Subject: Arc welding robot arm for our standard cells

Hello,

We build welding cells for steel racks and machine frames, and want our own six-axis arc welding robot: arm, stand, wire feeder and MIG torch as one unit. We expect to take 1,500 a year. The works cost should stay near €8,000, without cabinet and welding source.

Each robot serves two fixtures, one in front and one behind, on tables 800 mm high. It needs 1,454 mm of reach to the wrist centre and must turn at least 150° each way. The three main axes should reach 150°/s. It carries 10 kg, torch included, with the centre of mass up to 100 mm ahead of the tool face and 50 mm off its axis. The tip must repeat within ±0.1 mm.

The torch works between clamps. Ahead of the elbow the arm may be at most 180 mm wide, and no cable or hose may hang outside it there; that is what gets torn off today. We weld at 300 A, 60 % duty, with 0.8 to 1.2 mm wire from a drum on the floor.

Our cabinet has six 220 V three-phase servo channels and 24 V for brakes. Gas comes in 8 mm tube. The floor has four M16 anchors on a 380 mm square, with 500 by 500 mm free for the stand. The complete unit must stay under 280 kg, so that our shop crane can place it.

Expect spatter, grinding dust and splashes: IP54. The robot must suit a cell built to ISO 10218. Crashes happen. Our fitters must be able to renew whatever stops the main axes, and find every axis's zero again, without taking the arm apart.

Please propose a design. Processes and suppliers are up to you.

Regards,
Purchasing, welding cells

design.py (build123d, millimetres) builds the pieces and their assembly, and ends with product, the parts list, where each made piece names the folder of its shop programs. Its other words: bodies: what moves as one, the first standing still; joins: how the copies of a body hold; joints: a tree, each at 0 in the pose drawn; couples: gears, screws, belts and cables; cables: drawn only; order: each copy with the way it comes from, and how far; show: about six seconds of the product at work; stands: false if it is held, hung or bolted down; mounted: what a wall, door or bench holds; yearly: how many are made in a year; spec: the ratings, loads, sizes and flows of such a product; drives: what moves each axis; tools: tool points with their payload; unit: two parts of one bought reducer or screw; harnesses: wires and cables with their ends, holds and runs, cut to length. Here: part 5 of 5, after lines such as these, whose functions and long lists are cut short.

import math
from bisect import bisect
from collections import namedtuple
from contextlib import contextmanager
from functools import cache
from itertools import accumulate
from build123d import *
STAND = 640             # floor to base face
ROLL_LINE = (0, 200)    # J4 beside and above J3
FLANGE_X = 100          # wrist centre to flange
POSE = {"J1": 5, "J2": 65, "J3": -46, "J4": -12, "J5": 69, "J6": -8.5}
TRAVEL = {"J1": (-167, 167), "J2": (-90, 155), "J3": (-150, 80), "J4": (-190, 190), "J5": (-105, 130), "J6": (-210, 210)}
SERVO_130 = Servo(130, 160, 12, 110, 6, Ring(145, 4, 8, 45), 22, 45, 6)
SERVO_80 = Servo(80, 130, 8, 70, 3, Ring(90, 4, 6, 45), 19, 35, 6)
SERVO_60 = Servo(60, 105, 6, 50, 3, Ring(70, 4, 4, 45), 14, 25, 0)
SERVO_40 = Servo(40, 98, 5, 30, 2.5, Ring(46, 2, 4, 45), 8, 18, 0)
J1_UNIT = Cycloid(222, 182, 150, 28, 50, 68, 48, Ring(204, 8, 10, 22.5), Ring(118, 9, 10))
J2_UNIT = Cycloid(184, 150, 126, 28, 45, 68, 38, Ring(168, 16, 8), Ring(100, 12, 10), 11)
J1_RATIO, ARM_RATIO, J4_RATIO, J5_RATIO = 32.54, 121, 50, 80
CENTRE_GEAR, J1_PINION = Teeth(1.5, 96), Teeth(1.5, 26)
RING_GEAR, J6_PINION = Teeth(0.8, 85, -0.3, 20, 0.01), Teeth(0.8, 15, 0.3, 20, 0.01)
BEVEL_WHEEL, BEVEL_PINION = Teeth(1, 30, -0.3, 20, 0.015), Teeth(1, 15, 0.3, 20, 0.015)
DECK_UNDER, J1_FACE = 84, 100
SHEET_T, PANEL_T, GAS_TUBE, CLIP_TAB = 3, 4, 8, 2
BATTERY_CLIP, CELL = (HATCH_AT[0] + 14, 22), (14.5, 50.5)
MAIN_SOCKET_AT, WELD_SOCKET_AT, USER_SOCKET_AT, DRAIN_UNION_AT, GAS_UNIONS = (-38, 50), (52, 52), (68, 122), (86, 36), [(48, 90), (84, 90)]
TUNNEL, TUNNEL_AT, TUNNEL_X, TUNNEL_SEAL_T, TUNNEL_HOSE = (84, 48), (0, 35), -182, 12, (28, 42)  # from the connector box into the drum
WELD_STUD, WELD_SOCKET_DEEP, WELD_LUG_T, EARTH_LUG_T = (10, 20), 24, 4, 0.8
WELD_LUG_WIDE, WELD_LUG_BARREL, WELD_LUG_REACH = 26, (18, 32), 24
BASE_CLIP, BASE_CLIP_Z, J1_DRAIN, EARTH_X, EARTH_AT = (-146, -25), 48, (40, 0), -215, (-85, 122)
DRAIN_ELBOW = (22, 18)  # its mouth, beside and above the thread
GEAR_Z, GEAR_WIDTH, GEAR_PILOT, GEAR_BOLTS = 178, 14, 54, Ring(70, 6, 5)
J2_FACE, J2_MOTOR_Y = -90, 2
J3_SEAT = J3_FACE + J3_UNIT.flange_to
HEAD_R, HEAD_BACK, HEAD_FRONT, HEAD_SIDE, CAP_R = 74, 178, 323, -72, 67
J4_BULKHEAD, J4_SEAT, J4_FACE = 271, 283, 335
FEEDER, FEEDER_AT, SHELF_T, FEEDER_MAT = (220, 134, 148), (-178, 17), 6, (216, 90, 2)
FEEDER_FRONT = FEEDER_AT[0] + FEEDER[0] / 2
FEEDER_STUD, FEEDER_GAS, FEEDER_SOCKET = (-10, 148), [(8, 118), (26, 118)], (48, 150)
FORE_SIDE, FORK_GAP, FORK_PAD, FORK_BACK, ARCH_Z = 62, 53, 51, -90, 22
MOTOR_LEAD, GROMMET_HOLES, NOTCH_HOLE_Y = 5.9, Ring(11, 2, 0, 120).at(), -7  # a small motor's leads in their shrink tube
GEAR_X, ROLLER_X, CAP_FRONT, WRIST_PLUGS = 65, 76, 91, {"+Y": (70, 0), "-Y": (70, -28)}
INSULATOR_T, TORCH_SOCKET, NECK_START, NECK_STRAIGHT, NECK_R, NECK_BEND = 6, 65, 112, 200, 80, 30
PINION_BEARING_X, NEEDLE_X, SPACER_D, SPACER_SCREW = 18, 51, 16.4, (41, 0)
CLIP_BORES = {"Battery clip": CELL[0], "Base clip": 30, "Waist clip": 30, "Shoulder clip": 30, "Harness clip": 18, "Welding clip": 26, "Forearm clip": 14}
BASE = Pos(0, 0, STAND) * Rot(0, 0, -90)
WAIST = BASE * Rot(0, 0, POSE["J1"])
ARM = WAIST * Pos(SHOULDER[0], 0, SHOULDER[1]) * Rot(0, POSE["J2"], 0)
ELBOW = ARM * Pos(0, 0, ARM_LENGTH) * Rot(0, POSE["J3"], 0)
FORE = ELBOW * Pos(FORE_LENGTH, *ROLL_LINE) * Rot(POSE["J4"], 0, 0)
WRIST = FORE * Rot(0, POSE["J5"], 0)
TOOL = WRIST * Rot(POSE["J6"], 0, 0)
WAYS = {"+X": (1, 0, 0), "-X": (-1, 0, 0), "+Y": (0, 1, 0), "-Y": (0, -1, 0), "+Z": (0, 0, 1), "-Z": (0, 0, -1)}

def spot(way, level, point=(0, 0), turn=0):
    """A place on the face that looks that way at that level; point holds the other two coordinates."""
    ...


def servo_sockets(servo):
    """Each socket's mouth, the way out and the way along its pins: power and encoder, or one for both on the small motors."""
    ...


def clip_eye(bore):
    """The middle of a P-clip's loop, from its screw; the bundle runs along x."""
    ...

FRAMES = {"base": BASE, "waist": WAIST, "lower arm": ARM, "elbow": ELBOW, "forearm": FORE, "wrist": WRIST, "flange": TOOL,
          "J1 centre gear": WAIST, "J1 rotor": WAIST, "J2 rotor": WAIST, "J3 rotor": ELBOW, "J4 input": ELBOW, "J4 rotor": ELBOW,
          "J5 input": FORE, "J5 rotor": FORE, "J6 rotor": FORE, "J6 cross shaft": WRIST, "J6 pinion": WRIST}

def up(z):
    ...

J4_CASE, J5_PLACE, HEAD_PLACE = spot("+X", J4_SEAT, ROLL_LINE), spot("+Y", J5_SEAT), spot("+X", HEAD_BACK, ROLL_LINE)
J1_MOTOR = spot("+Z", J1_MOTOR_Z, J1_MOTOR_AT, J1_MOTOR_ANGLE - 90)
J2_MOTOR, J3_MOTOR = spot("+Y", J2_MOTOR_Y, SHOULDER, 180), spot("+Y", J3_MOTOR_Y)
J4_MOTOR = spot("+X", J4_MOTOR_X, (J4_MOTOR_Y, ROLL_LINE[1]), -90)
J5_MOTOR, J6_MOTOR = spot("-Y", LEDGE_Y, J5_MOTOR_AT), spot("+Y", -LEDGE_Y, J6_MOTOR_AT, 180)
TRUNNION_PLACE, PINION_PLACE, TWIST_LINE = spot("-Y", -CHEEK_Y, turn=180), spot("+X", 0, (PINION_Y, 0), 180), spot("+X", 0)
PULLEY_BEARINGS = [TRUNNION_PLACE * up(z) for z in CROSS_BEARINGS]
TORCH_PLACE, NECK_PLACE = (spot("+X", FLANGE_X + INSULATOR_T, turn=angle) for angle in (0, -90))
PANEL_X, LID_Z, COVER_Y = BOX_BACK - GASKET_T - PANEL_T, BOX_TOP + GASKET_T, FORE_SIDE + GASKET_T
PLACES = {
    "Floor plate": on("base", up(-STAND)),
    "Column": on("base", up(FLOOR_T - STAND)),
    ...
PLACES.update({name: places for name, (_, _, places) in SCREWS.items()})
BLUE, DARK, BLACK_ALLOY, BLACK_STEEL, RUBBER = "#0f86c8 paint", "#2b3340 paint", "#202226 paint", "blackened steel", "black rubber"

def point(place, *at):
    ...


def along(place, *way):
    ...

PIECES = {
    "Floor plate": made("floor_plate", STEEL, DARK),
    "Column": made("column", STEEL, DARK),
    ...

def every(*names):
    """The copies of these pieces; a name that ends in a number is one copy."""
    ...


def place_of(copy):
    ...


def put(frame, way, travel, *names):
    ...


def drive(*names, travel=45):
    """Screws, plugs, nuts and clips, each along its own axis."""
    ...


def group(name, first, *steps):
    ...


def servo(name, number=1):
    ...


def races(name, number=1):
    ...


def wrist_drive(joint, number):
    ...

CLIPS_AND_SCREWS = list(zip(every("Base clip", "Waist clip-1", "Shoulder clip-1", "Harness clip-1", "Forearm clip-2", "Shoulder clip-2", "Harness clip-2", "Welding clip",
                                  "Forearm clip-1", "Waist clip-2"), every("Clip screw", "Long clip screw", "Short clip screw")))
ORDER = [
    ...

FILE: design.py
    group("trunnion", ["Trunnion"], put(WRIST, "+Y", 25, *races("Support")), put(WRIST, "-Y", 30, "@cross shaft"), put(WRIST, "+Y", 20, *races("Pulley", 1)),
          put(WRIST, "+Y", 20, "Bevel shim-2"), put(WRIST, "+Y", 20, "Bevel pinion"), drive("Bevel washer-2"), drive("Bevel screw-2")),
    group("J5 input", ["J5 input shaft"], put(FORE, "+Y", 20, *races("Input", 2)), put(FORE, "-Y", 30, "Inner spacer-1")),
    group("pilot ring", ["Pilot ring"], put(FORE, "+Y", 40, "@J5 input"), put(FORE, "-Y", 30, *races("Input", 1)), put(FORE, "-Y", 25, "J5 lip seal")),
    group("drive tube", ["Drive tube"], put(ELBOW, "-X", 40, "J4 pulley"), put(ELBOW, "-X", 25, *races("Tube"))),
    group("J4 reducer", ["J4 case", "J4 output", "J4 wave generator"], put(ELBOW, "-X", 50, "J4 O-ring"), put(ELBOW, "-X", 25, "@drive tube"),
          drive("Tube set screw-1"), drive("Tube set screw-2"), put(FORE, "+X", 30, "J4 dowel")),
    group("forearm", ["Forearm"], put(FORE, "+X", 130, "@wrist"),
          {"put": ["Bevel wheel-1"], "path": [along(WRIST, -11.5, 0, 0), along(WRIST, 0, -45, 0)]},
          {"put": ["Bevel washer-1"], "path": [along(WRIST, -4, 0, 0), along(WRIST, 0, -35, 0)]}, drive("Bevel screw-1", travel=70),
          put(FORE, "-Y", 40, "@trunnion"), drive("Trunnion bolt"), put(FORE, "-Y", 20, "J6 pulley"), drive("J6 pulley set screw"),
          put(FORE, "+Y", 40, "@pilot ring"), drive("J5 hub bolt"), put(FORE, "+Y", 20, "J5 pulley"), drive("J5 pulley set screw"), drive("J5 draw screw"),
          *wrist_drive("J5", 1), *wrist_drive("J6", 2),
          put(FORE, "-X", 30, "@J4 reducer"), drive("J4 output bolt", travel=70)),
    put(ELBOW, "+X", 170, "@forearm"), drive("J4 case bolt", travel=130),
    group("J4 drive", servo("J4 motor"), put(ELBOW * J4_MOTOR, "-Z", 75, "Motor bracket"), drive("J4 motor bolt", travel=115), drive("J4 motor nut"),
          put(ELBOW * J4_MOTOR, "-Z", 30, "J4 motor pulley"), drive("J4 pulley set screw")),
    put(ELBOW, "-Y", 40, "@J4 drive"), drive("Bracket screw", travel=90), {"put": ["J4 belt-1"], "in_place": "threaded"},
    put(ELBOW, "-X", 30, "Elbow cap"), drive("Cap screw"), put(ELBOW, "-X", 20, "Cable plate"), drive("Cable plate screw"),
    put(ELBOW, "-X", 195, "Bore liner"), drive("Liner screw"), put(ELBOW, "-X", 20, "Lead bracket"), drive("Lead bracket screw"),
    put(ELBOW, "-Y", 90, "Motor gasket"),
    put(ELBOW, "+Z", 40, "Feeder bracket"), drive("Feeder pad screw"), drive("Feeder mat"), put(ELBOW, "+Z", 40, "Feeder", "Feeder lid"),
    drive("Feeder bush"), drive("Feeder screw"), drive("Feeder lid screw"),
    put(TOOL, "+X", 20, "Tool dowel"), put(TOOL, "+X", 25, "Torch insulator"),
    put(TOOL, "+X", 25, "Torch mount", "Torch neck", "Gas nozzle", "Contact tip"), *(drive(copy, travel=70) for copy in every("Torch bush", "Torch screw")),
    group("terminal plate", ["Terminal plate"], put(BASE, "-X", 20, "Standoff"), put(BASE, "+X", 20, "Encoder board"), drive("Board screw"),
          drive("Main socket"), drive("Socket screw"), drive("Welding socket", "User socket", "Union"),
          drive("Welding socket nut", "User socket nut", "Union nut"), drive("Drain stopper")),
    drive("Arm gasket"), drive("Arm cover"), drive("Arm cover screw"),
    put(BASE, "-X", 150, "Tunnel seal"), put(BASE, "-X", 20, "Terminal gasket"),
    drive("Earth washer", travel=110), drive("Earth screw", travel=110), put(BASE, "-X", 45, "@terminal plate"), drive("Terminal screw"),
    *({"put": [copy], "path": [along(BASE, 21, 0, 0), along(BASE, 0, 0, 25), along(BASE, 0, -20, 0), along(BASE, 0, 0, 115)]} for copy in ("Welding lug-1", "Stud washer-1", "Stud nut-1")),  # by the battery hatch
    drive("Welding lug-2"), drive("Stud washer-2"), drive("Stud nut-2"), drive("Terminal boot"), put(FORE, "-Z", 40, "Grommet"), put(ELBOW, "-Y", 100, "Notch grommet"),
    *(drive(copy) for pair in CLIPS_AND_SCREWS for copy in pair), drive("Clip nut-2"),
    group("battery lid", ["Battery lid"], drive("Battery clip screw"), drive("Battery clip"), put(BASE, "+Y", 60, "Battery"), drive("Clip nut-1")),
    drive("Lid gasket"), put(BASE, "+Z", 40, "@battery lid"), drive("Lid screw"),
    *(drive(plug) for plug in every("Grease plug")), put(FORE, "-Z", 40, "Blanking plug"),
    put(ELBOW, "-Y", 90, "Motor cover"), drive("Motor cover screw", travel=95), drive("Motor cover set screw"),
    put(FORE, "+Y", 30, "Cover gasket-1"), put(FORE, "+Y", 30, "Left cover"), drive("Left cover screw"),
    put(FORE, "-Y", 20, "Zero plug"), put(FORE, "-Y", 30, "Cover gasket-2"), put(FORE, "-Y", 30, "Right cover"), drive("Right cover screw"),
    group("pedestal", ["Floor plate"], put(BASE, "+Z", 20, "Column"), put(BASE, "+Z", 20, "Top plate"),
          *(put(place_of(gusset), "+X", 150, gusset) for gusset in every("Gusset")), put(BASE, "+Z", 30, "Foot dowel")),
    # a crane lowers the robot onto the anchored pedestal; here the pedestal comes from below
    put(BASE, "-Z", 40, "@pedestal"), *(drive(copy, travel=60) for copy in every("Foot washer", "Foot bolt")),
]


# ================================================================ wiring
# Supply rails, all from the cabinet:
#   220 V three-phase PWM from servo channels 1 to 6, to the motors by U, V, W and PE: 7.5, 7.5, 4.2, 2.6, 1.1 and 1.1 A, three times that at peak
#   24 V from brake relays 1 to 6, to the spring brakes by B+ and B-: 0.8, 0.8, 0.4, 0.3, 0.25 and 0.25 A
#   5 V, 0.6 A and six RS-485 pairs from the servo channels, by the link and the encoder board (350 mA fuse each) to the encoders
#   3.6 V, 0.3 mA from the cell in the base, by the same board (100 mA fuse, diode) and cables to the encoders' turn counters
#   24 V, 3.8 A for the feed motor and 0.3 A for the gas valve, from the welding source by the user line, with feed encoder and arc voltage
#   welding current, 350 A at 60 % duty (about 273 A steady), by five cores of 16 mm2 to the feeder, crimped together in one 95 mm2 lug at each end,
#   and by six of 10 mm2 to the tip; it returns by the fixture's own lead
# The frame is earthed by the main socket's leading contact, which also bonds the socket's housing and, by its screws in bare threads, the terminal plate.
# Each encoder cable's screen goes from the motor's plug by the board and the link's screens to the cabinet's earth bar.
# The stop buttons, the gate and the torch's normally closed collision switch (torch cable, user line) open the cabinet's two safety relays:
# these take the power off all six servo channels and brake relays, and the brakes fall in.
WELD_CORE, TORCH_CORE, WELD_CORES, TORCH_CORES, WELD_AMPS = "16 mm2 black silicone flex", "10 mm2 black silicone flex", 5, 6, 273
ENCODER_NETS = ["+5V_{}", "0V", "SD{}+", "SD{}-", "BAT{}", "SCREEN"]
LINK_NETS = ["+5V", "0V", *(f"SD{axis}{pole}" for axis in range(1, 7) for pole in "+-"), "SCREEN", "SCREEN"]
USER_NETS = [*[("FEED+", 1.3), ("FEED-", 1.3)] * 3, ("VALVE+", 0.3), ("VALVE-", 0.3),
             *((net, 0.05) for net in ("TACHO+", "TACHO-", "TACHO_A", "TACHO_B", "ARC", "INCH", "CRASH1", "CRASH2"))]
# axis: motor, copy, place, size, wire, motor and brake current
MOTORS = {1: ("Main motor", 1, WAIST * J1_MOTOR, SERVO_130, "AWG16", 7.5, 0.8), 2: ("Main motor", 2, WAIST * J2_MOTOR, SERVO_130, "AWG16", 7.5, 0.8),
          3: ("J3 motor", 1, ELBOW * J3_MOTOR, SERVO_80, "AWG18", 4.2, 0.4), 4: ("J4 motor", 1, ELBOW * J4_MOTOR, SERVO_60, "AWG22", 2.6, 0.3),
          5: ("Wrist motor", 1, FORE * J5_MOTOR, SERVO_40, "AWG22", 1.1, 0.25), 6: ("Wrist motor", 2, FORE * J6_MOTOR, SERVO_40, "AWG22", 1.1, 0.25)}


def end(copy, by, place, **words):
    """The wires leave along the place's z, and stand in a row along its x."""
    return {"on": copy, "by": by, "at": point(place), "out": along(place, 0, 0, 1), "row": along(place, 1, 0, 0), **words}


def lug(copy, thread, place):
    """A ring terminal on a stud along the place's z; the wire leaves along its x."""
    return {"on": copy, "by": f"ring M{thread}", "at": point(place), "out": along(place, 1, 0, 0), "row": along(place, 0, 0, 1)}


def welding_lug(copy, number):
    """Crimped on after the cores are laid, so that it meets its stud without twist."""
    mouth = place_of(f"Welding lug-{number}") * Pos(WELD_LUG_REACH, 0, WELD_LUG_BARREL[1])
    return end(copy, f"ring M{WELD_STUD[0]}", mouth, drawn=f"Welding lug-{number}", amps=400, mm2=95, fitted_in_place=True)


def motor_ends(axis):
    name, number, place, size = MOTORS[axis][:4]
    plugs = [(f"m{axis}", "brake", "M17 7"), (f"enc{axis}", "encoder", "M12 8")] if size.key else [(f"m{axis}", "encoder", "Micro-Fit 2x6")]
    return {label: end(f"{name} {part}-{number}", plug, place * Plane(mouth, row, out).location, keyed=f"sleeve J{axis}, and its length")
            for (label, part, plug), (mouth, out, row) in zip(plugs, servo_sockets(size))}


def motor_wires(axis):
    gauge, amps, brake = MOTORS[axis][4:]
    leads = [(f"U{axis}", gauge, "red", amps), (f"V{axis}", gauge, "white", amps), (f"W{axis}", gauge, "black", amps), ("PE", gauge, "green-yellow", 0),
             (f"B{axis}+", "AWG24", "yellow", brake), (f"B{axis}-", "AWG24", "blue", brake)]
    return [[net, f"main.{6 * (axis - 1) + pin}", f"m{axis}.{pin}", f"{size} {colour} PTFE flex", current] for pin, (net, size, colour, current) in enumerate(leads, 1)]


def encoder_cable(axis):
    to, first = (f"enc{axis}", 0) if MOTORS[axis][3].key else (f"m{axis}", 6)
    colours = ("red", "black", "blue", "violet", "brown", "drain")
    return {"kind": "3x2x0.08 screened robot cable", "d": 3.5, "from": f"board{axis}", "to": to,
            "cores": [[net.format(axis), str(pin), str(first + pin), colour, 0.1] for pin, (net, colour) in enumerate(zip(ENCODER_NETS, colours), 1)]}


def link_cable(pins):
    return {"kind": "4x2x0.14 screened robot cable", "from": "main", "to": "link",
            "cores": [[LINK_NETS[pin - 1], str(56 + pin), str(pin), "drain" if LINK_NETS[pin - 1] == "SCREEN" else "white", 0.6 if pin < 3 else 0.05] for pin in pins]}


def user_cable():
    return {"kind": "4x2x0.08 screened robot cable", "from": "user", "to": "feeder",  # its screen is clamped in both plugs' shells
            "cores": [[net, str(pin), str(pin), "white", amps] for pin, (net, amps) in enumerate(USER_NETS[8:], 9)]}


def gripped(copy, eye):
    """A hold in an eye of this copy, along the eye's x."""
    place = place_of(copy) * eye
    return {"by": copy, "at": point(place), "along": along(place, 1, 0, 0)}


def clipped(copy):
    return gripped(copy, Pos(clip_eye(CLIP_BORES[copy.rpartition("-")[0]])))


def breakout(body, at, way):
    return {"at": point(FRAMES[body], *at), "along": along(FRAMES[body], *way), "body": body}


def led(frame, *points):
    return [point(frame, *at) for at in points]


def sleeved(*via, cover="sleeve"):
    """In a closed sleeve of silicone-coated glass, which bears spatter, or in another cover."""
    return {"via": list(via), "cover": cover}


HARNESSES = [
    {"name": "Body harness", "after": "Terminal gasket-1",
     "ends": {"main": end("Terminal plate-1", "heavy-duty 72", BASE * spot("+X", PANEL_X + 12, MAIN_SOCKET_AT), drawn="Main socket-1", amps=10),
              "user": end("Terminal plate-1", "M23 16", BASE * spot("+X", PANEL_X + 12, USER_SOCKET_AT), drawn="User socket-1"),
              "weld": welding_lug("Welding socket-1", 1),
              **{f"gas{k}": end(f"Union-{k}", "fitting", BASE * spot("+X", PANEL_X + 18, at)) for k, at in enumerate(GAS_UNIONS, 1)},
              "earth": lug("Earth screw-1", 5, BASE * spot("-X", EARTH_X, EARTH_AT, 90)),
              "link": {"board": "Encoder board-1", "ref": "J7"},
              **{f"board{axis}": {"board": "Encoder board-1", "ref": f"J{axis}", "keyed": f"sleeve J{axis}"} for axis in MOTORS},
              **{label: plug for axis in MOTORS for label, plug in motor_ends(axis).items()},
              "feeder": end("Feeder-1", "M17 16", ELBOW * spot("+X", FEEDER_FRONT + 10, FEEDER_SOCKET)),
              "feeder weld": welding_lug("Feeder-1", 2),
              **{f"feeder gas{k}": end("Feeder-1", "fitting", ELBOW * spot("+X", FEEDER_FRONT + 10, at)) for k, at in enumerate(FEEDER_GAS, 1)}},

     "holds": {"box": breakout("base", (TUNNEL_X - 10, 0, 31), (1, 0, 0)), "base": clipped("Base clip-1"), "stay": clipped("Waist clip-2"), "waist": clipped("Waist clip-1"),
               "bowl": breakout("waist", (52, -4, 268), (0.6, 1, 0.2)), "ear": clipped("Shoulder clip-1"), "arm": clipped("Shoulder clip-2"),
               "arm top": clipped("Harness clip-1"), "elbow": clipped("Harness clip-2"),
               "neck": breakout("elbow", (85, 50, 140), (-0.5, 1, -0.2)), "bracket": clipped("Forearm clip-2"), "forearm": clipped("Forearm clip-1"),
               "elbow weld": clipped("Welding clip-1"), "shelf": breakout("elbow", (80, -20, 136), (-1, 0.7, 0.1)),
               "notch": gripped("Notch grommet-1", Pos(0, NOTCH_HOLE_Y, 0)),
               # each lead leans toward its motor in the soft rubber
               **{f"grommet{axis}": gripped("Grommet-1", Pos(*at, 2.5) * Rot(0, 0, way) * Rot(0, -65, 0)) for axis, at, way in zip((5, 6), GROMMET_HOLES, (-95, 55))}},
     "runs": [sleeved("main", 120, "box"), ["user", 165, "box"], ["weld", 70, "box"], ["gas1", 135, "box"], ["gas2", 155, "box"],
              ["main", 215, *led(BASE, (-255, -50, 36), (-210, -62, 52), (-206, -60, 96), (-240, -46, 112)), "link"],
              *([f"board{axis}", length, "box"] for axis, length in zip(MOTORS, (165, 155, 150, 145, 140, 140))),
              ["box", 46, "base"], ["main", 150, "earth"],
              # Through J1 and up to the stay the wires, cables and hoses lie untied and greased in a slack sleeve, so that each twists by itself over 460 along the axis.
              sleeved("base", 900, *led(BASE, (-100, -22, 26), (-62, -100, 20), (4, -132, 18), (48, -92, 20), (22, -36, 30), (0, 0, 82), (0, 0, 150), (0, 0, 232)),
                      *led(WAIST, (0, 0, 340), (-2, 0, 450), (-18, 1, 493)), "stay"),
              sleeved("stay", 375, *led(WAIST, (-104, -2, 490), (-122, -12, 420), (-124, -24, 310), (-106, -48, 250)), "waist"),
              sleeved("waist", 195, *led(WAIST, (-30, -102, 236), (6, -78, 248), (30, -40, 260)), "bowl"),
              sleeved("bowl", 135, *led(WAIST, (72, 42, 315)), "m1"), ["bowl", 170, *led(WAIST, (74, 42, 335)), "enc1"],
              sleeved("bowl", 195, "m2"), ["bowl", 225, "enc2"],
              sleeved("waist", 200, *led(WAIST, (-34, -114, 250), (-4, -143, 282), (32, -158, 300)), "ear"),
              sleeved("ear", 520, *led(WAIST, (190, -175, 400)), *led(ARM, (-35, -165, 170)), "arm"),
              sleeved("arm", 139, "arm top", cover="conduit 13"),
              sleeved("arm top", 535, *led(ARM, (-95, -265, 600), (-50, -255, 770)), "elbow", cover="conduit 13"),
              sleeved("elbow", 210, *led(ELBOW, (135, -45, 152)), "neck"), sleeved("neck", 110, "m3"), ["neck", 135, "enc3"],
              sleeved("neck", 255, *led(ELBOW, (50, 86, 146), (0, 98, 180), (-42, 84, 208), (-54, 54, 216)), "bracket"),
              # Through J4 the wrist motors' leads lie loose in a polyamide conduit, which parts them from the torch cable and swivels in the forearm's clip.
              sleeved("bracket", 416, *led(ELBOW, (80, 20, 220), (165, 10, 214), (260, 8, 216), (345, 11, 213)), "forearm", cover="conduit 10"),
              # Glue-lined shrink tube makes each small motor's leads round and tight where they pass their grommet.
              sleeved("forearm", 88, *led(FORE, (-212, 22, 0)), "grommet5", 47, "m5", cover="shrink"),
              sleeved("forearm", 92, *led(FORE, (-208, -4, 0)), "grommet6", 46, "m6", cover="shrink"),
              sleeved("elbow", 76, "notch", 126, "m4", cover="shrink"),
              sleeved("arm", 655, *led(ARM, (-85, -195, 430), (-100, -285, 590), (-40, -250, 750)), "elbow weld"),
              sleeved("elbow weld", 150, "shelf"),
              ["shelf", 120, "feeder"], sleeved("shelf", 120, "feeder weld"), ["shelf", 145, "feeder gas1"], ["shelf", 150, "feeder gas2"]],
     "wires": [*(wire for axis in MOTORS for wire in motor_wires(axis)),
               ["PE", "main.PE", "earth.1", "2.5 mm2 green-yellow flex"],
               *([net, f"user.{pin}", f"feeder.{pin}", "AWG24 white PTFE flex", amps] for pin, (net, amps) in enumerate(USER_NETS[:8], 1)),
               *(["WELD", "weld.1", "feeder weld.1", WELD_CORE, WELD_AMPS / WELD_CORES] for _ in range(WELD_CORES))],
     "cables": [*(encoder_cable(axis) for axis in MOTORS),
                link_cable([*range(1, 7), 15]), link_cable([*range(7, 15), 16]), user_cable(),
                *({"kind": "black PU hose 8", "d": GAS_TUBE, "from": f"gas{k}", "to": f"feeder gas{k}"} for k in (1, 2))]},
    {"name": "Battery lead", "after": "Terminal screw-1",
     "ends": {"cell": end("Battery-1", "lead", place_of("Battery-1") * spot("+X", CELL[1] / 2)), "board": {"board": "Encoder board-1", "ref": "J8"}},
     "runs": [["cell", 130, "board"]],
     "wires": [["CELL", "cell.1", "board.1", "AWG24 red", 0.01], ["0V", "cell.2", "board.2", "AWG24 black", 0.01]]},
    {"name": "J1 grease drain", "after": "Terminal gasket-1",
     "ends": {"reducer": end("Drain elbow-1", "fitting", place_of("Drain elbow-1") * spot("+X", DRAIN_ELBOW[0], (0, DRAIN_ELBOW[1]))),
              "plate": end("Union-3", "fitting", BASE * spot("+X", PANEL_X + 18, DRAIN_UNION_AT))},
     "runs": [["reducer", 375, *led(BASE, (-15, 62, 62), (-90, 56, 52), (TUNNEL_X + TUNNEL_SEAL_T, *TUNNEL_HOSE), (TUNNEL_X - 18, *TUNNEL_HOSE)), "plate"]],
     "cables": [{"kind": "black PU hose 8", "d": GAS_TUBE, "from": "reducer", "to": "plate"}]},
    # Its cores are laid round the liner, to twist with J4 and J6 together. It is a wear part; the controller holds their sum within 270 degrees each way.
    {"name": "Torch cable", "after": "Torch insulator-1",
     "ends": {"euro": end("Feeder-1", "mould", ELBOW * spot("+X", FEEDER_FRONT + 30, ROLL_LINE)), "torch": end("Torch mount-1", "mould", TOOL * TORCH_PLACE * spot("-Z", TORCH_SOCKET))},
     "runs": [sleeved("euro", 851, *led(ELBOW, (HEAD_BACK, *ROLL_LINE), (J4_FACE, *ROLL_LINE)), *led(FORE, (-90, 0, -6)), *led(WRIST, (60, 0, 0)), "torch")],
     "wires": [*(["WELD", "euro.1", "torch.1", TORCH_CORE, WELD_AMPS / TORCH_CORES] for _ in range(TORCH_CORES)),
               *([f"CRASH{k}", f"euro.{k + 1}", f"torch.{k + 1}", "AWG24 black PTFE flex", 0.05] for k in (1, 2))],
     "cables": [{"kind": "black braided silicone hose 6, bore 3, 200 C", "d": 6, "from": "euro", "to": "torch"},  # shielding gas
                {"kind": "coiled steel liner hose 4.5, bore 1.5, jacketed", "d": 4.5, "from": "euro", "to": "torch"}]},  # the welding wire's liner
]


def conduit(d, finish, *stations):
    return {"d": d, "finish": finish, "through": [[body, point(FRAMES[body], *at), along(FRAMES[body], *way)] for body, at, way in stations]}


# The wire conduit: a red sheath from the drum on the floor to the lower arm, and its black liner from there to the feeder's inlet.
# It hangs free but for ties to the harness at the shoulder; the ties are left off, and its stations move with the links
CONDUIT_JOINT = ("lower arm", (-62, -182, 300), (-0.35, 0, 1))
CONDUITS = [
    conduit(13, "#c4234a plastic", ("base", (-290, 60, 7 - STAND), (0, -1, 0)), ("base", (-250, -280, 7 - STAND), (0.5, -1, 0)), ("base", (-110, -400, -500), (0.3, 0, 1)),
            ("waist", (40, -335, 108), (0.15, 0.1, 1)), ("waist", (70, -292, 318), (0.5, 0.7, 0.6)), ("waist", (160, -208, 332), (0.8, 0.3, 0.6)),
            ("lower arm", (9, -190, 95), (-0.4, 0, 1)), CONDUIT_JOINT),
    conduit(8, RUBBER, CONDUIT_JOINT, ("lower arm", (-119, -270, 490), (-0.3, -1, 0.6)), ("elbow", (-245, -385, -18), (-1, 0.3, -0.1)),
            ("elbow", (-400, -150, 90), (-0.2, 1, 0.65)), ("elbow", (FEEDER_FRONT - FEEDER[0] - 25, *ROLL_LINE), (1, 0, 0))),
]


# ================================================================ the product
def hinge(name, carrier, moves, place, way="+Z"):
    travel = {"range": [end - POSE[name] for end in TRAVEL[name]]} if name in TRAVEL else {}
    return {"name": name, "type": "hinge", "on": carrier, "moves": moves, "at": point(place), "axis": along(place, *WAYS[way]), **travel}


def shaft(name, carrier, place, way="+Z"):
    return hinge(name, carrier, name, FRAMES[carrier] * place, way)


def joined(how, *pairs):
    return [[copy, other, how] for name, other in pairs for copy in every(name)]


def move(seconds, *angles, steady=False):
    return {"move": {joint: angle - POSE[joint] for joint, angle in zip(POSE, angles)}, "seconds": seconds, "steady": steady}


SHOW = [move(1, -1, 64, -44, -12, 67, -15, steady=True), move(1, -7, 66, -48, -11, 68, -22, steady=True), move(0.9, -45, 10, 0, -40, 85, -70),
        move(1.1, -145, 38, 0, 20, 48, 40), move(0.9, -151, 31, 10, 21, 46, 32, steady=True), move(0.9, -158, 26, 18, 22, 46, 25, steady=True),
        move(1, -70, 5, -10, 0, 30, 0), move(1.1, *POSE.values())]

product = {
    "name": "Six-axis hollow-wrist arc welding robot",
    "yearly": 1500,
    "pieces": PIECES,
    "bodies": {body: [f"{name}-{k + 1}" for name, places in PLACES.items() for k, (carrier, _) in enumerate(places) if carrier == body] for body in FRAMES},
    "joins": [
        # MIG fillet welds
        *joined("weld", ("Floor plate", "Column-1"), ("Top plate", "Column-1"), ("Gusset", "Column-1"),
                *((gusset, "Floor plate-1" if k < 4 else "Top plate-1") for k, gusset in enumerate(every("Gusset")))),
        # Dowels, seals and push-in rubber parts are sold oversize, and standoffs clinch; all are drawn to their holes' sizes
        *joined("press", ("Foot dowel", "Top plate-1"), ("Tool dowel", "Tool flange-1"), ("Standoff", "Terminal plate-1"),
                ("Grommet", "Forearm-1"), ("Blanking plug", "Forearm-1"), ("Zero plug", "Forearm-1"), ("J4 dowel", "J4 output-1"),
                ("Tube bush", "Cable tube-1"), ("Terminal boot", "Welding lug-2"), *((f"Carrier dowel-{k}", f"J{k} carrier-1") for k in (1, 2, 3)),
                *((copy, f"{body.capitalize()}-1") for copy, (body, _) in zip(every("Hole plug"), PLACES["Hole plug"])),
                ("J1 lip seal", "Base-1"), ("J2 lip seal", "Waist-1"), ("J3 lip seal", "Elbow-1"), ("J5 lip seal", "Pilot ring-1"),
                ("J6 back seal", "Wrist housing-1"), ("J6 front seal", "Bearing cap-1")),
        *joined("press", ("Drain stopper", "Union-3")),  # the union's collet bites it
        *joined("press", ("Tube bearing inner", "Drive tube-1"),
                ("Support bearing inner", "Trunnion-1"), ("Pulley bearing inner", "Cross shaft-1"), ("Input bearing inner", "J5 input shaft-1"),
                ("Pinion bearing inner", "J6 pinion-1"), ("Pinion bearing outer", "Wrist housing-1"), ("Needle bearing", "Wrist housing-1"),
                ("Gear bearing inner", "Centre gear-1"), ("J4 pulley", "Drive tube-1")),
        # retaining compound on the metal seats, where it fills the flats of the bevel gears and J5's wave generator; contact adhesive in J1's buffer and round the tunnel seal
        *joined("glue", ("Cable tube", "Waist-1"), ("Tunnel seal", "Base-1"), ("Bevel pinion", "Cross shaft-1"), ("Bevel wheel", "J6 pinion-1"),
                ("J5 wave generator", "J5 input shaft-1"), ("Buffer", "Stop pin-1")),
        *joined("clamp", ("Battery", "Battery clip-1")),
    ],
    "joints": [
        hinge("J1", "base", "waist", WAIST * up(J1_FACE + J1_UNIT.flange_from)),
        hinge("J2", "waist", "lower arm", ARM * Pos(0, J2_FACE + J2_UNIT.flange_from, 0), "+Y"),
        hinge("J3", "lower arm", "elbow", ELBOW * Pos(0, J3_SEAT, 0), "+Y"),
        hinge("J4", "elbow", "forearm", ELBOW * J4_CASE * up(28)),
        hinge("J5", "forearm", "wrist", WRIST, "+Y"),
        hinge("J6", "wrist", "flange", TOOL * spot("+X", ROLLER_X + 4)),
        shaft("J1 centre gear", "waist", up(GEAR_Z)),
        shaft("J1 rotor", "waist", J1_MOTOR),
        shaft("J2 rotor", "waist", J2_MOTOR),
        shaft("J3 rotor", "elbow", J3_MOTOR),
        shaft("J4 input", "elbow", J4_CASE),
        shaft("J4 rotor", "elbow", J4_MOTOR),
        shaft("J5 input", "forearm", spot("+Y", FORK_PAD)),
        shaft("J5 rotor", "forearm", J5_MOTOR, "-Z"),
        shaft("J6 pinion", "wrist", PINION_PLACE * up(PINION_BEARING_X)),
        shaft("J6 cross shaft", "wrist", PULLEY_BEARINGS[1]),
        shaft("J6 rotor", "forearm", J6_MOTOR, "-Z"),
    ],
    "couples": [
        {"follows": "J1 centre gear", "drive": "J1", "ratio": -J1_RATIO, "between": ["J1 input hub-1", "J1 carrier-1"], "unit": True},
        {"follows": "J1 rotor", "drive": "J1 centre gear", "ratio": -CENTRE_GEAR.count / J1_PINION.count, "between": ["J1 pinion-1", "Centre gear-1"]},
        {"follows": "J2 rotor", "drive": "J2", "ratio": ARM_RATIO, "between": ["J2 input gear-1", "J2 carrier-1"], "unit": True},
        {"follows": "J3 rotor", "drive": "J3", "ratio": -ARM_RATIO, "between": ["J3 input gear-1", "J3 carrier-1"], "unit": True},
        {"follows": "J4 input", "drive": "J4", "ratio": -J4_RATIO, "between": ["J4 wave generator-1", "J4 output-1"], "unit": True},
        {"follows": "J4 rotor", "drive": "J4 input", "between": ["J4 motor pulley-1", "J4 pulley-1"], "belt": "J4 belt-1"},
        {"follows": "J5 input", "drive": "J5", "ratio": -J5_RATIO, "between": ["J5 wave generator-1", "J5 case-1"], "unit": True},
        {"follows": "J5 rotor", "drive": "J5 input", "between": ["Wrist motor pulley-1", "J5 pulley-1"], "belt": "J5 belt-1"},
        {"follows": "J6 pinion", "drive": "J6", "ratio": -RING_GEAR.count / J6_PINION.count, "between": ["J6 pinion-1", "Ring gear-1"]},
        {"follows": "J6 cross shaft", "drive": "J6 pinion", "ratio": -BEVEL_WHEEL.count / BEVEL_PINION.count, "between": ["Bevel pinion-1", "Bevel wheel-1"]},
        # the belt passes J5, so this motor also turns by the pulleys' ratio as J5 moves; that share is left out here
        {"follows": "J6 rotor", "drive": "J6 cross shaft", "between": ["Wrist motor pulley-2", "J6 pulley-1"], "belt": "J6 belt-1"},
    ],
    # rated: the lower of the reducer's rating and motor torque x ratio x efficiency (0.8 cycloidal, 0.7 strain wave, 0.89 at J6);
    # J4's seals and bearings take 1 N m more of the 2 at its wave generator;
    # peak: the controller's limit, which the gearing and its bearings bear
    "drives": [
        {"joint": "J1", "by": servo("Main motor", 1)[:2], "rated": 490, "peak": 1000, "speed": 169, "brake": True},
        {"joint": "J2", "by": servo("Main motor", 2)[:2], "rated": 600, "peak": 1100, "speed": 169, "brake": True},
        {"joint": "J3", "by": servo("J3 motor")[:2], "rated": 230, "peak": 400, "speed": 169, "brake": True},
        {"joint": "J4", "by": servo("J4 motor")[:2], "rated": 35, "peak": 100, "speed": 301, "brake": True},
        {"joint": "J5", "by": servo("Wrist motor", 1)[:2], "rated": 24, "peak": 44, "speed": 240, "brake": True},
        {"joint": "J6", "by": servo("Wrist motor", 2)[:2], "rated": 11, "peak": 17, "speed": 743, "brake": True, "with": "J5"},
    ],
    "tools": [{"on": "Tool flange-1", "at": point(TOOL, FLANGE_X, 0, 0), "payload_kg": 10}],
    "harnesses": HARNESSES,
    "cables": CONDUITS,
    "order": ORDER,
    "show": SHOW,
    "stands": False,
    "mounted": ["Floor plate-1"],  # by four M16 floor anchors, which are left off
    "spec": {"grams": 254000, "volts": 220, "ip": 54},
}
